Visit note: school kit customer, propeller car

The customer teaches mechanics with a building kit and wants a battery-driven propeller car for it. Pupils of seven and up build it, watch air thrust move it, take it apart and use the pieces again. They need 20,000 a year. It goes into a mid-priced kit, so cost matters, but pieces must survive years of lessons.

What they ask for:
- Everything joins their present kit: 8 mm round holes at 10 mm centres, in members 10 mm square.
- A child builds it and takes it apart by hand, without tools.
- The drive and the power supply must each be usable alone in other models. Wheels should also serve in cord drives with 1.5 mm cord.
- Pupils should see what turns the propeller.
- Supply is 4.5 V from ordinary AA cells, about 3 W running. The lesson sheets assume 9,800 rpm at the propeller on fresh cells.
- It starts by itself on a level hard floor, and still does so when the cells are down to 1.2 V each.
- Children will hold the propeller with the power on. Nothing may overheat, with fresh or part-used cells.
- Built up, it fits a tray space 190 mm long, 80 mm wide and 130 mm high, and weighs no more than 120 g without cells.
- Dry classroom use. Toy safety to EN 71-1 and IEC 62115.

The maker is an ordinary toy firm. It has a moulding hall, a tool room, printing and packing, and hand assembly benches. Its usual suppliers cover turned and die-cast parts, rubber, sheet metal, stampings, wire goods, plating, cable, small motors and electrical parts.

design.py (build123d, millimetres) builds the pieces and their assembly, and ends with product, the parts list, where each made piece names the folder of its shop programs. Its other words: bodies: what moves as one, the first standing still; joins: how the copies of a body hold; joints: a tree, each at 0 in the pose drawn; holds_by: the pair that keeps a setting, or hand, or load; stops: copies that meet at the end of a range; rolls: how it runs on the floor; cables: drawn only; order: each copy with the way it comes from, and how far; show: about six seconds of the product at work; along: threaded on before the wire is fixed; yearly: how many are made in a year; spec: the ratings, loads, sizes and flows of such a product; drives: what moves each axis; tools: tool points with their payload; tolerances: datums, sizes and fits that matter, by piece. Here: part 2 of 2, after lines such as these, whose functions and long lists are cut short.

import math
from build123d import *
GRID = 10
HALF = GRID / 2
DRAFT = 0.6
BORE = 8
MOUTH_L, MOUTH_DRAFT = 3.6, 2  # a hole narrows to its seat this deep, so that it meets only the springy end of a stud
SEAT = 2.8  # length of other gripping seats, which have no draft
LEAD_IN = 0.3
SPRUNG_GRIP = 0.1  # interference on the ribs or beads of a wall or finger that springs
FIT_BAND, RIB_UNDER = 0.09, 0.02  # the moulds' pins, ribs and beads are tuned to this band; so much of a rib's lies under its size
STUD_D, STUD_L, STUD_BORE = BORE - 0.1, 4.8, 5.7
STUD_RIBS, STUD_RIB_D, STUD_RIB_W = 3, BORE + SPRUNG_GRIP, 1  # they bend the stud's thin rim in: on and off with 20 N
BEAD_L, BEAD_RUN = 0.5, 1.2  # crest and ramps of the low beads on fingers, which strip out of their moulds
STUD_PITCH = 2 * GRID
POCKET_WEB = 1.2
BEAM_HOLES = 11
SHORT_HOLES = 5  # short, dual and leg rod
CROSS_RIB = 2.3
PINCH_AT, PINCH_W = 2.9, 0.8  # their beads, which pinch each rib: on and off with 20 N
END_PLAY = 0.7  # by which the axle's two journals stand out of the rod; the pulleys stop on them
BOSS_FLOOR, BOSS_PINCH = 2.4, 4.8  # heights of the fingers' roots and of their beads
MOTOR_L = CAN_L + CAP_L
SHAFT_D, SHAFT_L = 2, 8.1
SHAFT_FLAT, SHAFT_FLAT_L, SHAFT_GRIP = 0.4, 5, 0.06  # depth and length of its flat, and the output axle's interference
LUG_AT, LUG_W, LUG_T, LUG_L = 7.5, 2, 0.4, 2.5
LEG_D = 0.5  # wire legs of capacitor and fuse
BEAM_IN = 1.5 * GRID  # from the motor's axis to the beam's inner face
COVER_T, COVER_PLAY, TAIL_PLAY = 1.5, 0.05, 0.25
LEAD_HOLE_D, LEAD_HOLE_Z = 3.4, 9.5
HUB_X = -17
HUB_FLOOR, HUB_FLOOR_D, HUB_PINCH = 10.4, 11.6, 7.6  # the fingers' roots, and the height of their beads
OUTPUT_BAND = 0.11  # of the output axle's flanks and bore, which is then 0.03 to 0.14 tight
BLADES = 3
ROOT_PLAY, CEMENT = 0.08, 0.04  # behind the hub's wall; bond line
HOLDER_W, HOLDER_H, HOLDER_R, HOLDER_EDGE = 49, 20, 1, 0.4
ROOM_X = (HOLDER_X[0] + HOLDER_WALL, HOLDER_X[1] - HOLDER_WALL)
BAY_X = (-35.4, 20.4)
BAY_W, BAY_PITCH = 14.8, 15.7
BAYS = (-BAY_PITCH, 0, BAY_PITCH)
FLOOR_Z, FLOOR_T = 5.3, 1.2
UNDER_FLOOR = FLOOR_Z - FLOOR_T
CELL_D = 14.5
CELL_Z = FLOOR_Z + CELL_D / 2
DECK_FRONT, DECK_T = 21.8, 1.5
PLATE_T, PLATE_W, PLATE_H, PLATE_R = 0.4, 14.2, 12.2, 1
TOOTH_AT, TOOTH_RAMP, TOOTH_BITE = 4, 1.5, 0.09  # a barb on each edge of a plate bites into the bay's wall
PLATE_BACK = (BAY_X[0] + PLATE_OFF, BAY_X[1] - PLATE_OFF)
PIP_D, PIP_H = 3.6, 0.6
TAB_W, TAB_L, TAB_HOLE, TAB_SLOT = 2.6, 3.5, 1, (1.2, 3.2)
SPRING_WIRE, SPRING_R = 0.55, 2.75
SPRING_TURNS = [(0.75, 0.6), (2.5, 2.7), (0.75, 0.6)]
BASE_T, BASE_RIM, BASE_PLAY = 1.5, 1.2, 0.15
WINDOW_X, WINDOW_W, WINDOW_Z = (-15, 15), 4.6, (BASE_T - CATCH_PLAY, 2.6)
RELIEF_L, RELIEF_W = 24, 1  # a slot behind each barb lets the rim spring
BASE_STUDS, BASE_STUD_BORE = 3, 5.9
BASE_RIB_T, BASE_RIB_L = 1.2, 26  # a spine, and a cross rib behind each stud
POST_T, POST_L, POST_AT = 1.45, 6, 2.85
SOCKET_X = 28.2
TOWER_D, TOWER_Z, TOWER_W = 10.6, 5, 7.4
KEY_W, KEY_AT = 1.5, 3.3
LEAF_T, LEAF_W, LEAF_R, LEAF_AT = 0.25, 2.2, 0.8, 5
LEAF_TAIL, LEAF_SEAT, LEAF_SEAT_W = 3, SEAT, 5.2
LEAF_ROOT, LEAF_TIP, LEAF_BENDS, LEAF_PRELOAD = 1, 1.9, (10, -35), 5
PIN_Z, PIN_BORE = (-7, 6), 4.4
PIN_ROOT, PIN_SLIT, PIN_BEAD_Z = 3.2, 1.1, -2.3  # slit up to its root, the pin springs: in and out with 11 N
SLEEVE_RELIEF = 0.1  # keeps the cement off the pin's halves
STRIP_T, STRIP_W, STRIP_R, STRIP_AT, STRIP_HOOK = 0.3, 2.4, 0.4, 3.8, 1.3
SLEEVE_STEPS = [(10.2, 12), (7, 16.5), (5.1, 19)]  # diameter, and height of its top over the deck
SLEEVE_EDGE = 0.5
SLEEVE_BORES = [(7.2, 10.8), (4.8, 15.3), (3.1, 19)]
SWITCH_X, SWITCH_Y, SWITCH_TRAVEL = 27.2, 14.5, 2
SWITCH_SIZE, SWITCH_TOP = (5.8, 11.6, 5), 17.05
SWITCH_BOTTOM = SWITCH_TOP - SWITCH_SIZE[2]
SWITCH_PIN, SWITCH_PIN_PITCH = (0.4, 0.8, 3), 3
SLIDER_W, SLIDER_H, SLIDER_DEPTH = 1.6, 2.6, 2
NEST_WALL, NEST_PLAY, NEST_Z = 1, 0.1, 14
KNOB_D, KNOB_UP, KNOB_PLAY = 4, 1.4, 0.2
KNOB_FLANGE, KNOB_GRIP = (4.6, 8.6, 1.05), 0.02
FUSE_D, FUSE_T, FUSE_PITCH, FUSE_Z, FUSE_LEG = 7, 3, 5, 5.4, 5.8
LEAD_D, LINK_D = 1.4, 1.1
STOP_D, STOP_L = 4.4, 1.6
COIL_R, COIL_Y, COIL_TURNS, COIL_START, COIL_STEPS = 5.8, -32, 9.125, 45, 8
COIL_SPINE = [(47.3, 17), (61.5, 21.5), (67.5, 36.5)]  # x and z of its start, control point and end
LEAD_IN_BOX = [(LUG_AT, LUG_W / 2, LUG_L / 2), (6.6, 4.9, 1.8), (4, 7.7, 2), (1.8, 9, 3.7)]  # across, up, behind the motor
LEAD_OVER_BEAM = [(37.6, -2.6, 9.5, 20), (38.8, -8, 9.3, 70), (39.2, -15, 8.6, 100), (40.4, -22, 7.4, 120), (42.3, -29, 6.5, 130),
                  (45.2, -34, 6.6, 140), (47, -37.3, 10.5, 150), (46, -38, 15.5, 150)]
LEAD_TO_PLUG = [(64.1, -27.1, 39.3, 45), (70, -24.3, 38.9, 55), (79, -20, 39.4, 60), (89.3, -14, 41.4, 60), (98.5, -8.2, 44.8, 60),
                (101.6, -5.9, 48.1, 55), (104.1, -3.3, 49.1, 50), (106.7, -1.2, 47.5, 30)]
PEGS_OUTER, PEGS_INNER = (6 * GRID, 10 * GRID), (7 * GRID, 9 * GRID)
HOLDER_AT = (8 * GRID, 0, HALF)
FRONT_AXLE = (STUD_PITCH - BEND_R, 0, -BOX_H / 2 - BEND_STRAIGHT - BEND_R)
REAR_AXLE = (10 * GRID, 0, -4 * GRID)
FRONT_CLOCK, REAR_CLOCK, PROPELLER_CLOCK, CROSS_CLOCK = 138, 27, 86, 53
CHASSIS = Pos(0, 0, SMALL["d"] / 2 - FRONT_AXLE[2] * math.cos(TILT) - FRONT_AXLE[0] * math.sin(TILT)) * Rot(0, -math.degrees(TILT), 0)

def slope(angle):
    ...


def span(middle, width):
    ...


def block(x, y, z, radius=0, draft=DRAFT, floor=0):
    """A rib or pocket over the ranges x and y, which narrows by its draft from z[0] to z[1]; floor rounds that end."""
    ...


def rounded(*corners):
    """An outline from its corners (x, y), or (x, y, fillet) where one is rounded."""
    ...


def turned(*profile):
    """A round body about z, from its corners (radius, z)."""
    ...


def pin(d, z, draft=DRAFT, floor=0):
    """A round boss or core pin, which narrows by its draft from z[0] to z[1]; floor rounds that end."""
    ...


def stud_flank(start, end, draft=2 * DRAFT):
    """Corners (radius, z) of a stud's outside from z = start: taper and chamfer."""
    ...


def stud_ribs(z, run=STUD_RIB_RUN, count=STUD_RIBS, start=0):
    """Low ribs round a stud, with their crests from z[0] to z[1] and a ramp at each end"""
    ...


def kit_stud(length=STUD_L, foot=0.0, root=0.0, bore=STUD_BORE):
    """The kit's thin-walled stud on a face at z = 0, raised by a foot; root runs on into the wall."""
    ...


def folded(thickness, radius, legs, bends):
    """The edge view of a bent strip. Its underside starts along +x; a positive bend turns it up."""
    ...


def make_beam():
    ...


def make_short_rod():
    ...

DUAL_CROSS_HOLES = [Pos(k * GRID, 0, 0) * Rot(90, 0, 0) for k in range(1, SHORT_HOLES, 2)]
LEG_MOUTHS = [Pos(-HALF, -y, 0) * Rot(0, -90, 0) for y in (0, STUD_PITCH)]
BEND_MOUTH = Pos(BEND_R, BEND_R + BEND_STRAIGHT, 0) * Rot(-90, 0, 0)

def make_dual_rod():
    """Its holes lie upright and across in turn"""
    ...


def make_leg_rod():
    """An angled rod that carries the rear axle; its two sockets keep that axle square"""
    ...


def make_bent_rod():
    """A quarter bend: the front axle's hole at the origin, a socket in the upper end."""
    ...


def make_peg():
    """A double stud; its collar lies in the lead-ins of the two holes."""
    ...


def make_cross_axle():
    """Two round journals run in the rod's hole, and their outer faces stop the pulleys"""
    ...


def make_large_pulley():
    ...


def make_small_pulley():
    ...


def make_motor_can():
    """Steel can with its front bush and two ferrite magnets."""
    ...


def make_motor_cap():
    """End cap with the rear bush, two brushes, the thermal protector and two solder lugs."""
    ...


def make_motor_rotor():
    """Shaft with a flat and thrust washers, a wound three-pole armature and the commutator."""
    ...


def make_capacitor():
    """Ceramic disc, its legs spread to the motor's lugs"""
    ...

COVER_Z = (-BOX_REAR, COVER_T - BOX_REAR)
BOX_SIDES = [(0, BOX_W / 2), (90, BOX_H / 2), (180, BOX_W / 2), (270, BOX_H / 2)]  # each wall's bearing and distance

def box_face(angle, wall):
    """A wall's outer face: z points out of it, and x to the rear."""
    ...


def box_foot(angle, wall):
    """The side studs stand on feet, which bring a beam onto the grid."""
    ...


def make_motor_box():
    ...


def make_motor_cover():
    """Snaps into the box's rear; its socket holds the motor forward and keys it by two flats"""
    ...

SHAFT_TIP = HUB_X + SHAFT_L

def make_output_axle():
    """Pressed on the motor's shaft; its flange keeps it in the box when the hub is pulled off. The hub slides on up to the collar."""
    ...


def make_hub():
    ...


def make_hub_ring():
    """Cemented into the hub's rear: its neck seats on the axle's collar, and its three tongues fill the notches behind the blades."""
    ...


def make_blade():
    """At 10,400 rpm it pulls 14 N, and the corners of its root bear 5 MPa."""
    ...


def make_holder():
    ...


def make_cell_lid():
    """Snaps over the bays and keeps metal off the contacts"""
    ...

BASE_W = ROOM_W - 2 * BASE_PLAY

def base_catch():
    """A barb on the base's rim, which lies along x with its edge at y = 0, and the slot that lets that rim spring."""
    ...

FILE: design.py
def make_holder_base():
    """Closes the holder from below; three studs plug it on a rod, and two posts carry the switch.
    Its barbs hold it while its ribs are cemented to the floor, which then takes the studs' push and pull"""
    front = ROOM_X[0] + BASE_PLAY
    with BuildPart() as base:
        add(block((front, ROOM_X[1] - BASE_PLAY), span(0, BASE_W), (0, BASE_T), HOLDER_R / 2, draft=0))
        ribs = (BASE_T, UNDER_FLOOR - CEMENT)
        stud, cross_rib = Rot(180, 0, 0) * kit_stud(bore=BASE_STUD_BORE), block(span(0, BASE_RIB_T), span(0, BASE_RIB_L), ribs, draft=0)
        with GridLocations(STUD_PITCH, 0, BASE_STUDS, 1):
            add([stud, cross_rib])
        add(block((-STUD_PITCH - HALF, STUD_PITCH), span(0, BASE_RIB_T), ribs, draft=0))
        add(block((front, front + BASE_RIM), span(0, RELIEF_L + BASE_RIM), (BASE_T, UNDER_FLOOR), draft=0))
        catches = [Pos(front, 0) * Rot(0, 0, 90)]
        for way in (1, -1):
            edge = way * BASE_W / 2
            add(block((ROOM_X[0] + 1, ROOM_X[1] - 1), (edge, edge - way * BASE_RIM), (BASE_T, UNDER_FLOOR), draft=0))
            add(block(span(SWITCH_X + way * POST_AT, POST_T), span(SWITCH_Y, POST_L), (BASE_T, SWITCH_BOTTOM - NEST_PLAY)))
            catches += [Pos(x, edge) * Rot(0, 0, 90 - 90 * way) for x in WINDOW_X]
        barb, relief = base_catch()
        with Locations(*catches):
            add(barb)
            add(relief, mode=Mode.SUBTRACT)
    return base.part


def plate_corners(pips, tab=False):
    """A contact plate in the flat: the cell's axis at y = 0, the floor below it."""
    between, low = (max(pips) - min(pips)) / 2, -CELL_D / 2
    edge, tooth = between + PLATE_W / 2, low + TOOTH_AT
    tip = between + BAY_W / 2 - (HOLDER_H - FLOOR_Z - TOOTH_AT) * slope(DRAFT) + TOOTH_BITE
    side = [(TAB_W / 2, low - TAB_L, PLATE_R / 2), (TAB_W / 2, low)] * tab
    side += [(edge, low, PLATE_R), (edge, tooth - TOOTH_RAMP), (tip, tooth - PLATE_T), (tip, tooth), (edge, tooth), (edge, low + PLATE_H, PLATE_R)]
    return side + [(-x, *rest) for x, *rest in side[::-1]]


BRIDGE_PIPS = (-BAY_PITCH / 2, BAY_PITCH / 2)
TAB_EYE = (0, -CELL_D / 2 - TAB_L + TAB_W / 2)


def contact_plate(pips, tab=False):
    """Each embossed pip meets a cell's plus pole, or centres a spring."""
    with BuildPart() as plate:
        extrude(rounded(*plate_corners(pips, tab)), amount=PLATE_T, dir=(0, 0, 1))
        with Locations(*[(x, 0, PLATE_T) for x in pips]):
            Cone(PIP_D / 2 + PIP_H, PIP_D / 2, PIP_H, align=(Align.CENTER, Align.CENTER, Align.MIN))
        with Locations(*[(x, 0, 0) for x in pips]):
            Cone(PIP_D / 2 + PIP_H, PIP_D / 2, PIP_H, align=(Align.CENTER, Align.CENTER, Align.MIN), mode=Mode.SUBTRACT)
        if tab:
            with Locations(TAB_EYE):
                Hole(TAB_HOLE / 2)
    return plate.part


def make_bridge_plate():
    return contact_plate(BRIDGE_PIPS)


def make_terminal_plate():
    return contact_plate((0,), tab=True)


def make_cell_spring():
    steps, points, z = 12, [], SPRING_WIRE / 2
    for pitch in [p for turns, p in SPRING_TURNS for _ in range(round(turns * steps))] + [0]:
        angle = 2 * math.pi * len(points) / steps
        points.append((SPRING_R * math.cos(angle), SPRING_R * math.sin(angle), z))
        z += pitch / steps
    with BuildPart() as spring:
        with BuildLine() as path:
            Spline(*points)
        with BuildSketch(Plane(path.line @ 0, z_dir=path.line % 0)):
            Circle(SPRING_WIRE / 2)
        sweep(path=path.line, is_frenet=True)
    return spring.part


def leaf_legs():
    """Straight lengths of a socket leaf whose crest lies on the plug's strip."""
    first = math.radians(LEAF_BENDS[0])
    arm = (LEAF_AT - STRIP_AT - (2 * LEAF_R + LEAF_T) * (1 - math.cos(first))) / math.sin(first)
    return (LEAF_TAIL + LEAF_SEAT + LEAF_ROOT, arm, LEAF_TIP)


LEAF_EYE = LEAF_W / 2


def make_socket_leaf():
    """Solder tail, seat and spring arm along x; the arm rises toward the plug"""
    with BuildPart() as leaf:
        extrude(Plane.XZ * folded(LEAF_T, LEAF_R, leaf_legs(), LEAF_BENDS), amount=LEAF_W / 2, both=True)
        add(block((LEAF_TAIL, LEAF_TAIL + LEAF_SEAT), span(0, LEAF_SEAT_W), (0, LEAF_T), LEAF_T, draft=0))
        with Locations((LEAF_EYE, 0)):
            Hole(TAB_HOLE / 2)
    return leaf.part


# ---- Switch and knob: origin on the holder's underside, below the switch; fuse: origin in the middle of its disc
def make_switch_body():
    with BuildPart() as body:
        add(block(span(0, SWITCH_SIZE[0]), span(0, SWITCH_SIZE[1]), (SWITCH_BOTTOM, SWITCH_TOP), draft=0))
        add(block(span(0, SLIDER_W + 0.1), span(0, SLIDER_W + SWITCH_TRAVEL), (SWITCH_TOP, SWITCH_TOP - 0.5), draft=0), mode=Mode.SUBTRACT)
        add(block(span(0, 2 * SLIDER_W + 0.1), span(0, 3 * SLIDER_W + SWITCH_TRAVEL), (SWITCH_TOP - 0.5, SWITCH_TOP - SLIDER_DEPTH), draft=0), mode=Mode.SUBTRACT)
        with Locations((0, 0, SWITCH_BOTTOM)):
            with GridLocations(0, SWITCH_PIN_PITCH, 1, 3):
                Box(*SWITCH_PIN, align=(Align.CENTER, Align.CENTER, Align.MAX))
    return body.part


def make_switch_slider():
    with BuildPart() as slider:
        add(block(span(0, 2 * SLIDER_W), span(0, 3 * SLIDER_W), (SWITCH_TOP - SLIDER_DEPTH + 0.05, SWITCH_TOP - 0.55), draft=0))
        add(block(span(0, SLIDER_W), span(0, SLIDER_W), (SWITCH_TOP - 1, SWITCH_TOP + SLIDER_H), draft=0))
    return slider.part


KNOB_Z = SWITCH_TOP + KNOB_PLAY


def make_switch_knob():
    """Its flange keeps it under the deck and shuts the slot."""
    with BuildPart() as knob:
        add(pin(KNOB_D, (KNOB_Z, HOLDER_H + KNOB_UP)))
        fillet(knob.edges().filter_by(GeomType.CIRCLE).sort_by(Axis.Z)[-1], 1)
        add(block(span(0, KNOB_FLANGE[0]), span(0, KNOB_FLANGE[1]), (KNOB_Z, KNOB_Z + KNOB_FLANGE[2]), 0.5))
        add(block(span(0, SLIDER_W - KNOB_GRIP), span(0, SLIDER_W - KNOB_GRIP), (KNOB_Z, SWITCH_TOP + SLIDER_H), draft=0), mode=Mode.SUBTRACT)
    return knob.part


def make_fuse():
    """Radial resettable fuse, legs up"""
    with BuildPart() as fuse:
        Cylinder(FUSE_D / 2, FUSE_T, rotation=(0, 90, 0))
        fillet(fuse.edges().filter_by(GeomType.CIRCLE), 0.8)
        with GridLocations(0, FUSE_PITCH, 1, 2):
            Cylinder(LEG_D / 2, FUSE_LEG, align=(Align.CENTER, Align.CENTER, Align.MIN))
    return fuse.part


# ---- Plug: z = 0 on the deck
STRIP_LEGS = (STRIP_HOOK, PIN_Z[1] - PIN_Z[0] - 2 * (STRIP_R + STRIP_T), STRIP_HOOK)


def pin_slits():
    """Two slits part the pin's lower end into sprung halves; the wider one is the keyway"""
    with BuildPart() as slits:
        for width, way in ((KEY_W + 0.3, 1), (PIN_SLIT, -1)):
            add(block(span(0, width + 0.1), (0, way * STUD_D), (PIN_Z[0], PIN_ROOT)))
    return slits.part


def make_plug_pin():
    """Each half carries a strip, and two beads that grip in the socket's mouth"""
    floor, corner = STRIP_AT - STRIP_T, STRIP_R
    with BuildPart() as core:
        add(turned((0, PIN_Z[0]), *stud_flank(PIN_ROOT, PIN_Z[0], DRAFT)[:0:-1], *stud_flank(PIN_ROOT, PIN_Z[1], DRAFT), (0, PIN_Z[1])))
        add(stud_ribs(span(PIN_BEAD_Z, BEAD_L), BEAD_RUN, 4, 45))
        for end, web in zip(PIN_Z, (PIN_ROOT, PIN_ROOT + POCKET_WEB)):
            add(pin(PIN_BORE, (end, web)), mode=Mode.SUBTRACT)
            # A bed for the strips runs along both sides and over the end.
            way, side = math.copysign(1, end), floor - abs(end - PIN_ROOT) * slope(DRAFT)
            top = end - way * STRIP_T
            with BuildPart(mode=Mode.PRIVATE) as bed:
                add(block(span(0, 2 * STUD_D), span(0, STRIP_W + 0.3), (end, PIN_ROOT)))
                with BuildSketch(Plane.XZ):
                    half = [(floor, PIN_ROOT), (side, top - way * corner), (side - corner, top)]
                    Polygon(*half, *[(-x, z) for x, z in half[::-1]], align=None)
                extrude(amount=STRIP_W, both=True, mode=Mode.SUBTRACT)
            add(bed.part, mode=Mode.SUBTRACT)
        add(pin_slits(), mode=Mode.SUBTRACT)
    return core.part


def make_plug_strip():
    """The lead is soldered to its upper hook first; then it is hooked over both ends of the pin"""
    with BuildPart() as strip:
        start = Pos(-STRIP_LEGS[1] / 2 - STRIP_R - STRIP_T, STRIP_HOOK + STRIP_R + STRIP_T) * Rot(0, 0, -90)
        extrude(Plane.XZ * (start * folded(STRIP_T, STRIP_R, STRIP_LEGS, (90, 90))), amount=STRIP_W / 2, both=True)
    return strip.part


def sleeve_room():
    with BuildPart() as room:
        r = BORE / 2
        relief = [(r + SLEEVE_RELIEF + CEMENT, 0), (r + SLEEVE_RELIEF, PIN_ROOT - LEAD_IN)]
        add(turned((0, 0), *relief, (r, PIN_ROOT), (r, PIN_Z[1]), (0, PIN_Z[1])))
        for (d, top), bottom in zip(SLEEVE_BORES, [PIN_Z[1], *(z for _, z in SLEEVE_BORES)]):
            add(pin(d, (bottom, top)))
    return room.part


def make_plug_sleeve():
    """Cemented on the pin's head, so that the two come out of the socket as one."""
    with BuildPart() as sleeve:
        for (d, top), bottom in zip(SLEEVE_STEPS, [0, *(z for _, z in SLEEVE_STEPS)]):
            add(pin(d, (bottom, top), floor=SLEEVE_EDGE))
        add(sleeve_room(), mode=Mode.SUBTRACT)
    return sleeve.part


def make_lead_stop():
    """A ferrule crimped on the lead behind its outlet; it takes a pull off the soldered ends"""
    with BuildPart() as stop:
        with BuildSketch():
            Circle(STOP_D / 2)
            SlotCenterToCenter(LEAD_D, LEAD_D, mode=Mode.SUBTRACT)
        extrude(amount=STOP_L)
    return stop.part


# ---- Places
ACROSS = Rot(90, 0, 0)  # a piece's z toward the beam's side
FORWARD = Location(Plane((0, 0, 0), x_dir=(0, -1, 0), z_dir=(-1, 0, 0)))  # a piece's z along the motor's shaft
MOTOR = CHASSIS * FORWARD
PROPELLER = CHASSIS * Pos(HUB_X, 0, 0) * FORWARD * Rot(0, 0, PROPELLER_CLOCK)
HOLDER = CHASSIS * Pos(HOLDER_AT)
PLUG = HOLDER * Pos(SOCKET_X, 0, HOLDER_H)
SWITCH = HOLDER * Pos(SWITCH_X, SWITCH_Y, 0)
FUSE = SWITCH * Pos((SWITCH_PIN[0] + LEG_D) / 2, FUSE_PITCH / 2, FUSE_Z)
STOPS = [MOTOR * Pos(0, LEAD_HOLE_Z, COVER_Z[1]), PLUG * Pos(0, 0, SLEEVE_BORES[1][1] - STOP_L)]
FRONT = CHASSIS * Pos(FRONT_AXLE) * ACROSS * Rot(0, 0, FRONT_CLOCK)
REAR = CHASSIS * Pos(REAR_AXLE) * ACROSS * Rot(0, 0, REAR_CLOCK)
WHEEL_SIDES = [Rot(0, 0, turn / 2) * Rot(turn, 0, 0) * Pos(0, 0, HALF + END_PLAY / 2) for turn in (0, 180)]
HALF_TURNS = [Rot(0, 0, turn) for turn in (0, 180)]
BLADE_PLACES = [PROPELLER * Rot(0, 0, k * 360 / BLADES) for k in range(BLADES)]


def bay_end(rear, y):
    """The back of a contact plate on a cell's axis; z points into the bay."""
    way = -1 if rear else 1
    return HOLDER * Location(Plane((PLATE_BACK[rear], y, CELL_Z), x_dir=(0, way, 0), z_dir=(way, 0, 0)))


def spot(frame, x=0, y=0, z=0):
    return [round(v, 4) for v in (frame * Pos(x, y, z)).position]


def toward(frame, x, y, z):
    return [round(v, 6) for v in ((frame * Pos(x, y, z)).position - frame.position).normalized()]


def lead_run():
    """The middle of the twin lead from the box over the beam, through the coil and up to the plug, and the way to its red core."""
    run = [(Vector(x, y, z), Vector(-1, 0, 0).rotate(Axis.Y, roll)) for x, y, z, roll in LEAD_OVER_BEAM]
    start, control, end = (Vector(x, COIL_Y, z) for x, z in COIL_SPINE)
    near, steps = Vector(0, -1, 0), round(COIL_TURNS * COIL_STEPS)
    for k in range(steps + 1):
        t, angle = k / steps, math.radians(COIL_START + 360 * k / COIL_STEPS)
        centre = start * (1 - t) ** 2 + control * 2 * t * (1 - t) + end * t ** 2
        along = ((control - start) * (1 - t) + (end - control) * t).normalized()
        run.append((centre + (near * math.cos(angle) + near.cross(along) * math.sin(angle)) * COIL_R, along))
    return run + [(Vector(x, y, z), Vector(-1, 0, 0).rotate(Axis.Z, -roll)) for x, y, z, roll in LEAD_TO_PLUG]


def lead_core(side):
    """One core of the twin lead, from its lug on the motor to its strip in the plug; side is 1 for the red one."""
    off, run = side * LEAD_D / 2, lead_run()
    points = [spot(MOTOR, side * x, y, -MOTOR_L - back) for x, y, back in LEAD_IN_BOX]
    points += [spot(STOPS[0], off, 0, z) for z in (STOP_L, -COVER_T / 2)]
    for (before, _), (middle, across), (after, _) in zip(run[:1] + run, run, run[1:] + run[-1:]):
        along = (after - before).normalized()
        points.append(spot(CHASSIS, *(middle + (across - along * across.dot(along)).normalized() * off)))
    points += [spot(PLUG, -off, 0, SLEEVE_STEPS[-1][1]), spot(STOPS[1], -off, 0, 0)]
    return points + [spot(PLUG, -side * (STRIP_AT - STRIP_HOOK), 0, PIN_Z[1])]


def cable(d, finish, points):
    return {"d": d, "finish": finish, "through": [["chassis", p] for p in points]}


if __name__ == "__main__":
    peg, cross_axle, blade = make_peg(), make_cross_axle(), make_blade()
    small_pulley, large_pulley = make_small_pulley(), make_large_pulley()
    bridge, terminal, spring = make_bridge_plate(), make_terminal_plate(), make_cell_spring()
    leaf, strip, lead_stop = make_socket_leaf(), make_plug_strip(), make_lead_stop()
    assembly = Compound(children=[
        CHASSIS * Pos(0, -2 * GRID, 0) * ACROSS * make_beam(),  # Beam-1
        CHASSIS * Pos(PEGS_OUTER[0], -GRID, 0) * ACROSS * make_short_rod(),  # Short rod-1
        CHASSIS * Pos(PEGS_OUTER[0], 0, 0) * make_dual_rod(),  # Dual rod-1
        CHASSIS * Pos(REAR_AXLE[0], 0, -GRID) * ACROSS * Rot(0, 0, -90) * make_leg_rod(),  # Leg rod-1
        CHASSIS * Pos(FRONT_AXLE) * ACROSS * make_bent_rod(),  # Bent rod-1
        *[CHASSIS * Pos(x, -BEAM_IN, 0) * ACROSS * peg for x in PEGS_OUTER],  # Peg
        *[CHASSIS * Pos(x, -HALF, 0) * ACROSS * peg for x in PEGS_INNER],  # Peg
        *[CHASSIS * Pos(REAR_AXLE[0] - x, 0, -HALF) * peg for x in (0, STUD_PITCH)],  # Peg
        *[axle * cross_axle for axle in (FRONT, REAR)],  # Cross axle
        *[FRONT * side * small_pulley for side in WHEEL_SIDES],  # Small pulley
        *[REAR * side * large_pulley for side in WHEEL_SIDES],  # Large pulley
        MOTOR * make_motor_box(),  # Motor box-1
        MOTOR * make_motor_cover(),  # Motor cover-1
        MOTOR * make_motor_can(),  # Motor can-1
        MOTOR * make_motor_cap(),  # Motor end cap-1
        MOTOR * Rot(0, 0, PROPELLER_CLOCK + CROSS_CLOCK) * make_motor_rotor(),  # Motor rotor-1
        MOTOR * Pos(0, 0, -MOTOR_L - LUG_L - LEG_D / 2) * make_capacitor(),  # Capacitor-1
        PROPELLER * Rot(0, 0, CROSS_CLOCK) * make_output_axle(),  # Output axle-1
        PROPELLER * make_hub(),  # Propeller hub-1
        PROPELLER * make_hub_ring(),  # Hub ring-1
        *[place * blade for place in BLADE_PLACES],  # Propeller blade
        HOLDER * make_holder(),  # Battery holder-1
        HOLDER * make_holder_base(),  # Holder base-1
        HOLDER * make_cell_lid(),  # Cell lid-1
        bay_end(False, -BAY_PITCH / 2) * bridge,  # Bridge plate-1
        bay_end(True, BAY_PITCH / 2) * bridge,  # Bridge plate-2
        bay_end(False, BAY_PITCH) * terminal,  # Terminal plate-1
        bay_end(True, -BAY_PITCH) * terminal,  # Terminal plate-2
        *[bay_end(y != 0, y) * Pos(0, 0, PLATE_T) * spring for y in BAYS],  # Cell spring
        *[HOLDER * Pos(SOCKET_X, 0, 0) * turn * Pos(LEAF_AT + LEAF_T, 0, TOWER_Z - LEAF_TAIL) * Rot(0, -90, 0) * leaf for turn in HALF_TURNS],  # Socket leaf
        SWITCH * make_switch_body(),  # Switch body-1
        SWITCH * Pos(0, SWITCH_TRAVEL / 2, 0) * make_switch_slider(),  # Switch slider-1
        SWITCH * Pos(0, SWITCH_TRAVEL / 2, 0) * make_switch_knob(),  # Switch knob-1
        FUSE * make_fuse(),  # Fuse-1
        PLUG * make_plug_pin(),  # Plug pin-1
        PLUG * make_plug_sleeve(),  # Plug sleeve-1
        *[PLUG * turn * Pos(STRIP_AT, 0, sum(PIN_Z) / 2) * Rot(0, -90, 0) * strip for turn in HALF_TURNS],  # Plug strip
        *[place * lead_stop for place in STOPS],  # Lead stop
    ])

WHITE, YELLOW, GREY, PALE, BLUE = "#f1ece2 plastic", "#f5b01e plastic", "#5c5c5e plastic", "#d6cfc6 plastic", "#0b55b4 clear"
RED_WIRE, BLACK_WIRE = "#d2565c plastic", "#2a2a2c plastic"
MOTOR_NAME = "brushed DC motor, round 140 size, 21 x 25, shaft 2 with flat, 4.5 V 0.7 A, 1.4 mN m, with self-resetting thermal protector 85 C"
SWITCH_NAME = "slide switch SPDT 11.6 x 5.8, 6 V 3 A"
UP, DOWN, AHEAD, ASTERN = (toward(CHASSIS, *way) for way in ((0, 0, 1), (0, 0, -1), (-1, 0, 0), (1, 0, 0)))
NEAR, FAR = [0, -1, 0], [0, 1, 0]
LINK_Z = (BASE_T + UNDER_FLOOR) / 2
LEAF_EYE_Z = TOWER_Z - LEAF_TAIL + LEAF_EYE


def made(folder, material, finish, **more):
    return {"folder": folder, "material": material, "finish": finish, **more}


def holes(places):
    """The seats of kit holes, each given by its middle, are held closer than ordinary moulding."""
    return [{"at": spot(place, BORE / 2, 0, (HALF - MOUTH_L) / 2), "size": [-FIT_BAND / 2, FIT_BAND / 2]} for place in places]


def crests(places):
    """At the ends of both bands a stud is 0.035 to 0.215 tight, and holds with 7 to 50 N."""
    return [{"at": spot(place, STUD_RIB_D / 2), "size": [-RIB_UNDER, FIT_BAND - RIB_UNDER]} for place in places]


def flanks(frame, width, z, band=FIT_BAND):
    """Both sides of a cross axle's rib, or the two beads that pinch it."""
    return [{"at": spot(frame, PINCH_AT, way * width / 2, z), "place": band / 2} for way in (1, -1)]


def row(cells):
    return [Pos(k * GRID, 0, 0) for k in cells]


HERE, SOCKET_FLOOR, CREST = Location(), Pos(0, 0, -HALF), Pos(0, 0, MOUTH_L)
FITS = {
    "Beam": holes(row(range(BEAM_HOLES))),
    "Short rod": holes(row(range(SHORT_HOLES))),
    "Dual rod": holes(row(range(0, SHORT_HOLES, 2)) + DUAL_CROSS_HOLES),
    "Leg rod": holes(row(range(1, SHORT_HOLES)) + [mouth * SOCKET_FLOOR for mouth in LEG_MOUTHS]),
    "Bent rod": holes([HERE, BEND_MOUTH * SOCKET_FLOOR]),
    "Battery holder": holes([Pos(SOCKET_X, 0, HOLDER_H - LEAD_IN - SEAT) * Rot(0, 0, 45)]),
    "Peg": crests([CREST, CREST.inverse()]),
    "Motor box": crests([box_face(angle, wall) * Pos(along, 0, box_foot(angle, wall)) * CREST for angle, wall in BOX_SIDES for along in (0, STUD_PITCH)]),
    "Holder base": crests([Pos(k * STUD_PITCH, 0) * Rot(180, 0, 0) * CREST for k in (-1, 0, 1)]),
    "Plug pin": crests([Pos(0, 0, PIN_BEAD_Z) * Rot(0, 0, 45)]),
    "Cross axle": flanks(HERE, CROSS_RIB, HALF + END_PLAY / 2 + BOSS_PINCH),
    "Small pulley": flanks(HERE, CROSS_RIB - SPRUNG_GRIP, BOSS_PINCH),
    "Large pulley": flanks(HERE, CROSS_RIB - SPRUNG_GRIP, BOSS_PINCH),
    "Propeller hub": flanks(Rot(0, 0, CROSS_CLOCK), CROSS_RIB - SPRUNG_GRIP, HUB_PINCH),
    "Output axle": flanks(HERE, CROSS_RIB, HUB_PINCH, OUTPUT_BAND)
    + [{"at": [(SHAFT_GRIP - SHAFT_D) / 2, 0, SHAFT_TIP - SEAT], "size": [SHAFT_GRIP / 2 - OUTPUT_BAND, SHAFT_GRIP / 2]}],
}


def put(copies, way=None, travel=None):
    step = {"put": [copies] if isinstance(copies, str) else copies}
    return {**step, "from": way, "travel": travel} if way else step


product = {
    "name": "Propeller car, building kit toy",
    "yearly": 20000,
    "pieces": {
        "Beam": made("beam", "ABS", WHITE),
        "Short rod": made("short_rod", "ABS", WHITE),
        "Dual rod": made("dual_rod", "ABS", WHITE),
        "Leg rod": made("leg_rod", "ABS", WHITE),
        "Bent rod": made("bent_rod", "ABS", WHITE),
        "Peg": made("peg", "acetal (POM)", "#c0141e plastic"),
        "Cross axle": made("cross_axle", "acetal (POM)", "black plastic"),
        "Small pulley": made("small_pulley", "ABS", GREY),
        "Large pulley": made("large_pulley", "ABS", GREY),
        "Motor box": made("motor_box", "PC", BLUE),
        "Motor cover": made("motor_cover", "PC", BLUE),
        "Motor can": {"bought": MOTOR_NAME, "material": "steel", "finish": "zinc steel", "grams": 11.5},
        "Motor end cap": {"bought": MOTOR_NAME, "material": "PA6", "finish": "#b8a23c plastic", "grams": 1.5},
        "Motor rotor": {"bought": MOTOR_NAME, "material": "steel", "finish": "steel", "grams": 6},
        "Capacitor": {"bought": "ceramic disc capacitor 100 nF 50 V", "material": "ceramic", "finish": "#c8782a plastic", "grams": 0.2},
        "Output axle": made("output_axle", "acetal (POM)", "#bdbdbf plastic"),
        "Propeller hub": made("propeller_hub", "ABS", "#e3aa1c plastic"),
        "Hub ring": made("hub_ring", "ABS", "#e3aa1c plastic"),
        "Propeller blade": made("propeller_blade", "PP", "#62ad55 plastic"),
        "Battery holder": made("battery_holder", "ABS", YELLOW),
        "Holder base": made("holder_base", "ABS", YELLOW),
        "Cell lid": made("cell_lid", "PP", YELLOW),
        "Bridge plate": made("bridge_plate", "steel DC01", "nickel"),
        "Terminal plate": made("terminal_plate", "steel DC01", "nickel"),
        "Cell spring": made("cell_spring", "spring steel", "nickel", flexible=True),
        "Socket leaf": made("socket_leaf", "phosphor bronze", "phosphor bronze", flexible=True),
        "Switch body": {"bought": SWITCH_NAME, "material": "steel", "finish": "zinc steel", "grams": 0.7},
        "Switch slider": {"bought": SWITCH_NAME, "material": "acetal (POM)", "finish": "black plastic", "grams": 0.1},
        "Switch knob": made("switch_knob", "ABS", "black plastic"),
        "Fuse": {"bought": "resettable PTC fuse, radial, 6 V, holds 0.75 A, trips at 1.3 A", "material": "epoxy", "finish": "#d9b526 plastic", "grams": 0.3},
        "Plug pin": made("plug_pin", "ABS", PALE),
        "Plug sleeve": made("plug_sleeve", "ABS", PALE),
        "Plug strip": made("plug_strip", "brass C260", "brass"),
        "Lead stop": {"bought": "crimp ferrule for twin lead, 4.4 x 1.6", "material": "aluminium", "finish": "aluminium", "grams": 0.06},
    },
    "bodies": {
        "chassis": ["Beam-1"],
        "propeller": ["Motor rotor-1", "Output axle-1", "Propeller hub-1", "Hub ring-1", *[f"Propeller blade-{k + 1}" for k in range(BLADES)]],
        "front wheels": ["Cross axle-1", "Small pulley-1", "Small pulley-2"],
        "rear wheels": ["Cross axle-2", "Large pulley-1", "Large pulley-2"],
        "slider": ["Switch slider-1", "Switch knob-1"],
    },
    # Studs, pegs, cross axles and the plug are sprung friction fits, which a child takes apart again.
    "joins": [
        ["Motor box-1", "Beam-1", "press"], ["Motor box-1", "Bent rod-1", "press"],
        *[[f"Peg-{k}", rod, "press"] for k in (1, 2) for rod in ("Beam-1", "Short rod-1")],
        *[[f"Peg-{k}", rod, "press"] for k in (3, 4) for rod in ("Short rod-1", "Dual rod-1")],
        *[[f"Peg-{k}", rod, "press"] for k in (5, 6) for rod in ("Dual rod-1", "Leg rod-1")],
        ["Holder base-1", "Dual rod-1", "press"],
        *[["Cross axle-1", f"Small pulley-{k}", "press"] for k in (1, 2)],
        *[["Cross axle-2", f"Large pulley-{k}", "press"] for k in (1, 2)],
        ["Motor cover-1", "Motor box-1", "snap"], ["Capacitor-1", "Motor end cap-1", "solder"],
        ["Motor rotor-1", "Output axle-1", "press"], ["Output axle-1", "Propeller hub-1", "press"],
        ["Hub ring-1", "Propeller hub-1", "glue"],
        ["Holder base-1", "Battery holder-1", "glue"], ["Holder base-1", "Battery holder-1", "snap"],
        ["Cell lid-1", "Battery holder-1", "snap"],
        *[[f"{contact}-{k}", "Battery holder-1", "press"] for contact in ("Bridge plate", "Terminal plate", "Socket leaf") for k in (1, 2)],
        ["Cell spring-1", "Terminal plate-2", "solder"], ["Cell spring-2", "Bridge plate-1", "solder"], ["Cell spring-3", "Bridge plate-2", "solder"],
        ["Switch slider-1", "Switch knob-1", "press"], ["Fuse-1", "Switch body-1", "solder"],
        ["Plug pin-1", "Plug sleeve-1", "glue"], ["Plug pin-1", "Battery holder-1", "press"],
    ],
    "joints": [
        {"name": "propeller", "type": "hinge", "on": "chassis", "moves": "propeller", "at": spot(MOTOR), "axis": ASTERN},
        {"name": "front axle", "type": "hinge", "on": "chassis", "moves": "front wheels", "at": spot(FRONT), "axis": NEAR},
        {"name": "rear axle", "type": "hinge", "on": "chassis", "moves": "rear wheels", "at": spot(REAR), "axis": NEAR},
        {"name": "switch", "type": "slide", "on": "chassis", "moves": "slider", "at": spot(SWITCH, z=SWITCH_TOP), "axis": NEAR,
         "range": [0, SWITCH_TRAVEL], "holds_by": ["Switch slider-1", "Switch body-1"]},
    ],
    "stops": [{"joint": "switch", "at": end, "between": ["Switch slider-1", "Switch body-1"]} for end in (0, SWITCH_TRAVEL)],
    # Direct drive. The motor has its size class's figures, wound for 4.5 V: 14,700 rpm and 0.2 A free, 1.75 ohm, 2.7 mN m an ampere
    "drives": [{"joint": "propeller", "by": ["Motor can-1", "Motor rotor-1"], "rated": 0.0014, "peak": 0.0064, "speed": 58800}],
    "tools": [{"on": "Battery holder-1", "at": spot(HOLDER, sum(BAY_X) / 2, 0, CELL_Z), "payload_kg": 0.07}],  # three cells
    # The blades are hollow toward the nose and blow that way, so the propeller pushes, and the large pulleys lead.
    # Fresh cells give 0.14 N at 9,800 rpm, and 1.2 V a cell 0.095 N. With cells the car starts at 0.09 N and rolls on at 0.07 N, down to 1.05 V a cell.
    "rolls": {"along": [1, 0, 0], "wheels": [["front axle", "Small pulley-1", "Small pulley-2"], ["rear axle", "Large pulley-1", "Large pulley-2"]]},
    # One rail: 4.5 V from three AA cells in series, which the user fits; cells, fuse and contacts add 0.8 ohm; 0.67 A running.
    # Stalled it draws 1.75 A, which trips the fuse. With used cells or a warm winding it may not: then the protector in the motor's end cap opens.
    # Plus terminal > red link > fuse (0.75 A) > switch (3 A) > red link > front socket leaf > plug strip > red core > protector > motor;
    # motor > black core > plug strip > rear socket leaf > black link > minus terminal. 100 nF lies across the motor.
    "cables": [
        cable(LEAD_D, RED_WIRE, lead_core(1)),
        cable(LEAD_D, BLACK_WIRE, lead_core(-1)),
        cable(LINK_D, RED_WIRE, [spot(bay_end(False, BAY_PITCH), *TAB_EYE, PLATE_T), spot(HOLDER, -20, 18, LINK_Z), spot(HOLDER, 10, 19.5, LINK_Z),
                                 spot(HOLDER, DECK_FRONT - 1, 19.5, LINK_Z), spot(HOLDER, DECK_FRONT + 2.8, 19.5, 6), spot(FUSE, -LEG_D / 2, FUSE_PITCH / 2, FUSE_LEG - 0.5)]),
        cable(LINK_D, RED_WIRE, [spot(SWITCH, 0, -SWITCH_PIN_PITCH - SWITCH_PIN[1] / 2, SWITCH_BOTTOM - 2.4), spot(HOLDER, 26.4, 7.8, 6.5),
                                 spot(HOLDER, 24.6, 4, 3.6), spot(HOLDER, SOCKET_X - LEAF_AT, 0.5, LEAF_EYE_Z)]),
        cable(LINK_D, BLACK_WIRE, [spot(HOLDER, SOCKET_X + LEAF_AT, -0.5, LEAF_EYE_Z), spot(HOLDER, 31, -7, LINK_Z), spot(HOLDER, 26, -13.5, LINK_Z),
                                   spot(bay_end(True, -BAY_PITCH), *TAB_EYE, 0)]),
    ],

    "order": [
        {"group": "motor", "steps": [put(["Motor can-1", "Motor end cap-1", "Motor rotor-1"]), put("Output axle-1", AHEAD, 12), put("Capacitor-1", ASTERN, 10)]},
        {"group": "motor box", "steps": [put("Motor box-1"), put("@motor", ASTERN, 70), put("Lead stop-1", ASTERN, 10), put("Motor cover-1", ASTERN, 15)]},
        {"group": "plug", "steps": [put("Plug pin-1"), put("Plug strip-1", ASTERN, 8), put("Plug strip-2", AHEAD, 8), put("Lead stop-2", UP, 8), put("Plug sleeve-1", UP, 12)]},
        {"group": "minus contact", "steps": [put("Terminal plate-2"), put("Cell spring-1", AHEAD, 8)]},
        {"group": "front bridge", "steps": [put("Bridge plate-1"), put("Cell spring-2", ASTERN, 8)]},
        {"group": "rear bridge", "steps": [put("Bridge plate-2"), put("Cell spring-3", AHEAD, 8)]},
        {"group": "switch", "steps": [put(["Switch body-1", "Switch slider-1"]), put("Fuse-1", DOWN, 10), put("Switch knob-1", UP, 8)]},
        {"group": "holder", "steps": [put("Battery holder-1"), put("Terminal plate-1", UP, 22), put("@minus contact", UP, 22), put("@front bridge", UP, 20),
                                      put("@rear bridge", UP, 20), put(["Socket leaf-1", "Socket leaf-2"], DOWN, 22), put("@switch", DOWN, 25), put("Holder base-1", DOWN, 16)]},
        {"group": "propeller", "steps": [put("Propeller hub-1"), put([f"Propeller blade-{k + 1}" for k in range(BLADES)], ASTERN, 22), put("Hub ring-1", ASTERN, 12)]},
        put("Beam-1"),
        put("@motor box", FAR, 12),
        put(["Peg-1", "Peg-2"], FAR, 10), put("Short rod-1", FAR, 10),
        put(["Peg-3", "Peg-4"], FAR, 10), put("Dual rod-1", FAR, 10),
        put(["Peg-5", "Peg-6"], DOWN, 10), put("Leg rod-1", DOWN, 10), put("Bent rod-1", DOWN, 10),
        put(["Cross axle-1", "Cross axle-2"], NEAR, 25),
        put(["Small pulley-1", "Large pulley-1"], NEAR, 15), put(["Small pulley-2", "Large pulley-2"], FAR, 15),
        put("@holder", UP, 12), put("Cell lid-1", UP, 12), put("@propeller", AHEAD, 25), put("@plug", UP, 12),
    ],
    "show": [
        {"move": {"switch": SWITCH_TRAVEL}, "seconds": 0.5},
        {"move": {"propeller": 720}, "seconds": 1, "steady": True},
        {"move": {"propeller": 4320, "roll": 240}, "seconds": 3.5, "steady": True},
        {"move": {"switch": 0, "propeller": 4680, "roll": 280}, "seconds": 1},
    ],
    "tolerances": {piece: {"features": features} for piece, features in FITS.items()},
    "spec": {"grams": 105, "volts": 4.5, "watts": 3, "use": "toy", "rpm": 9800},
}
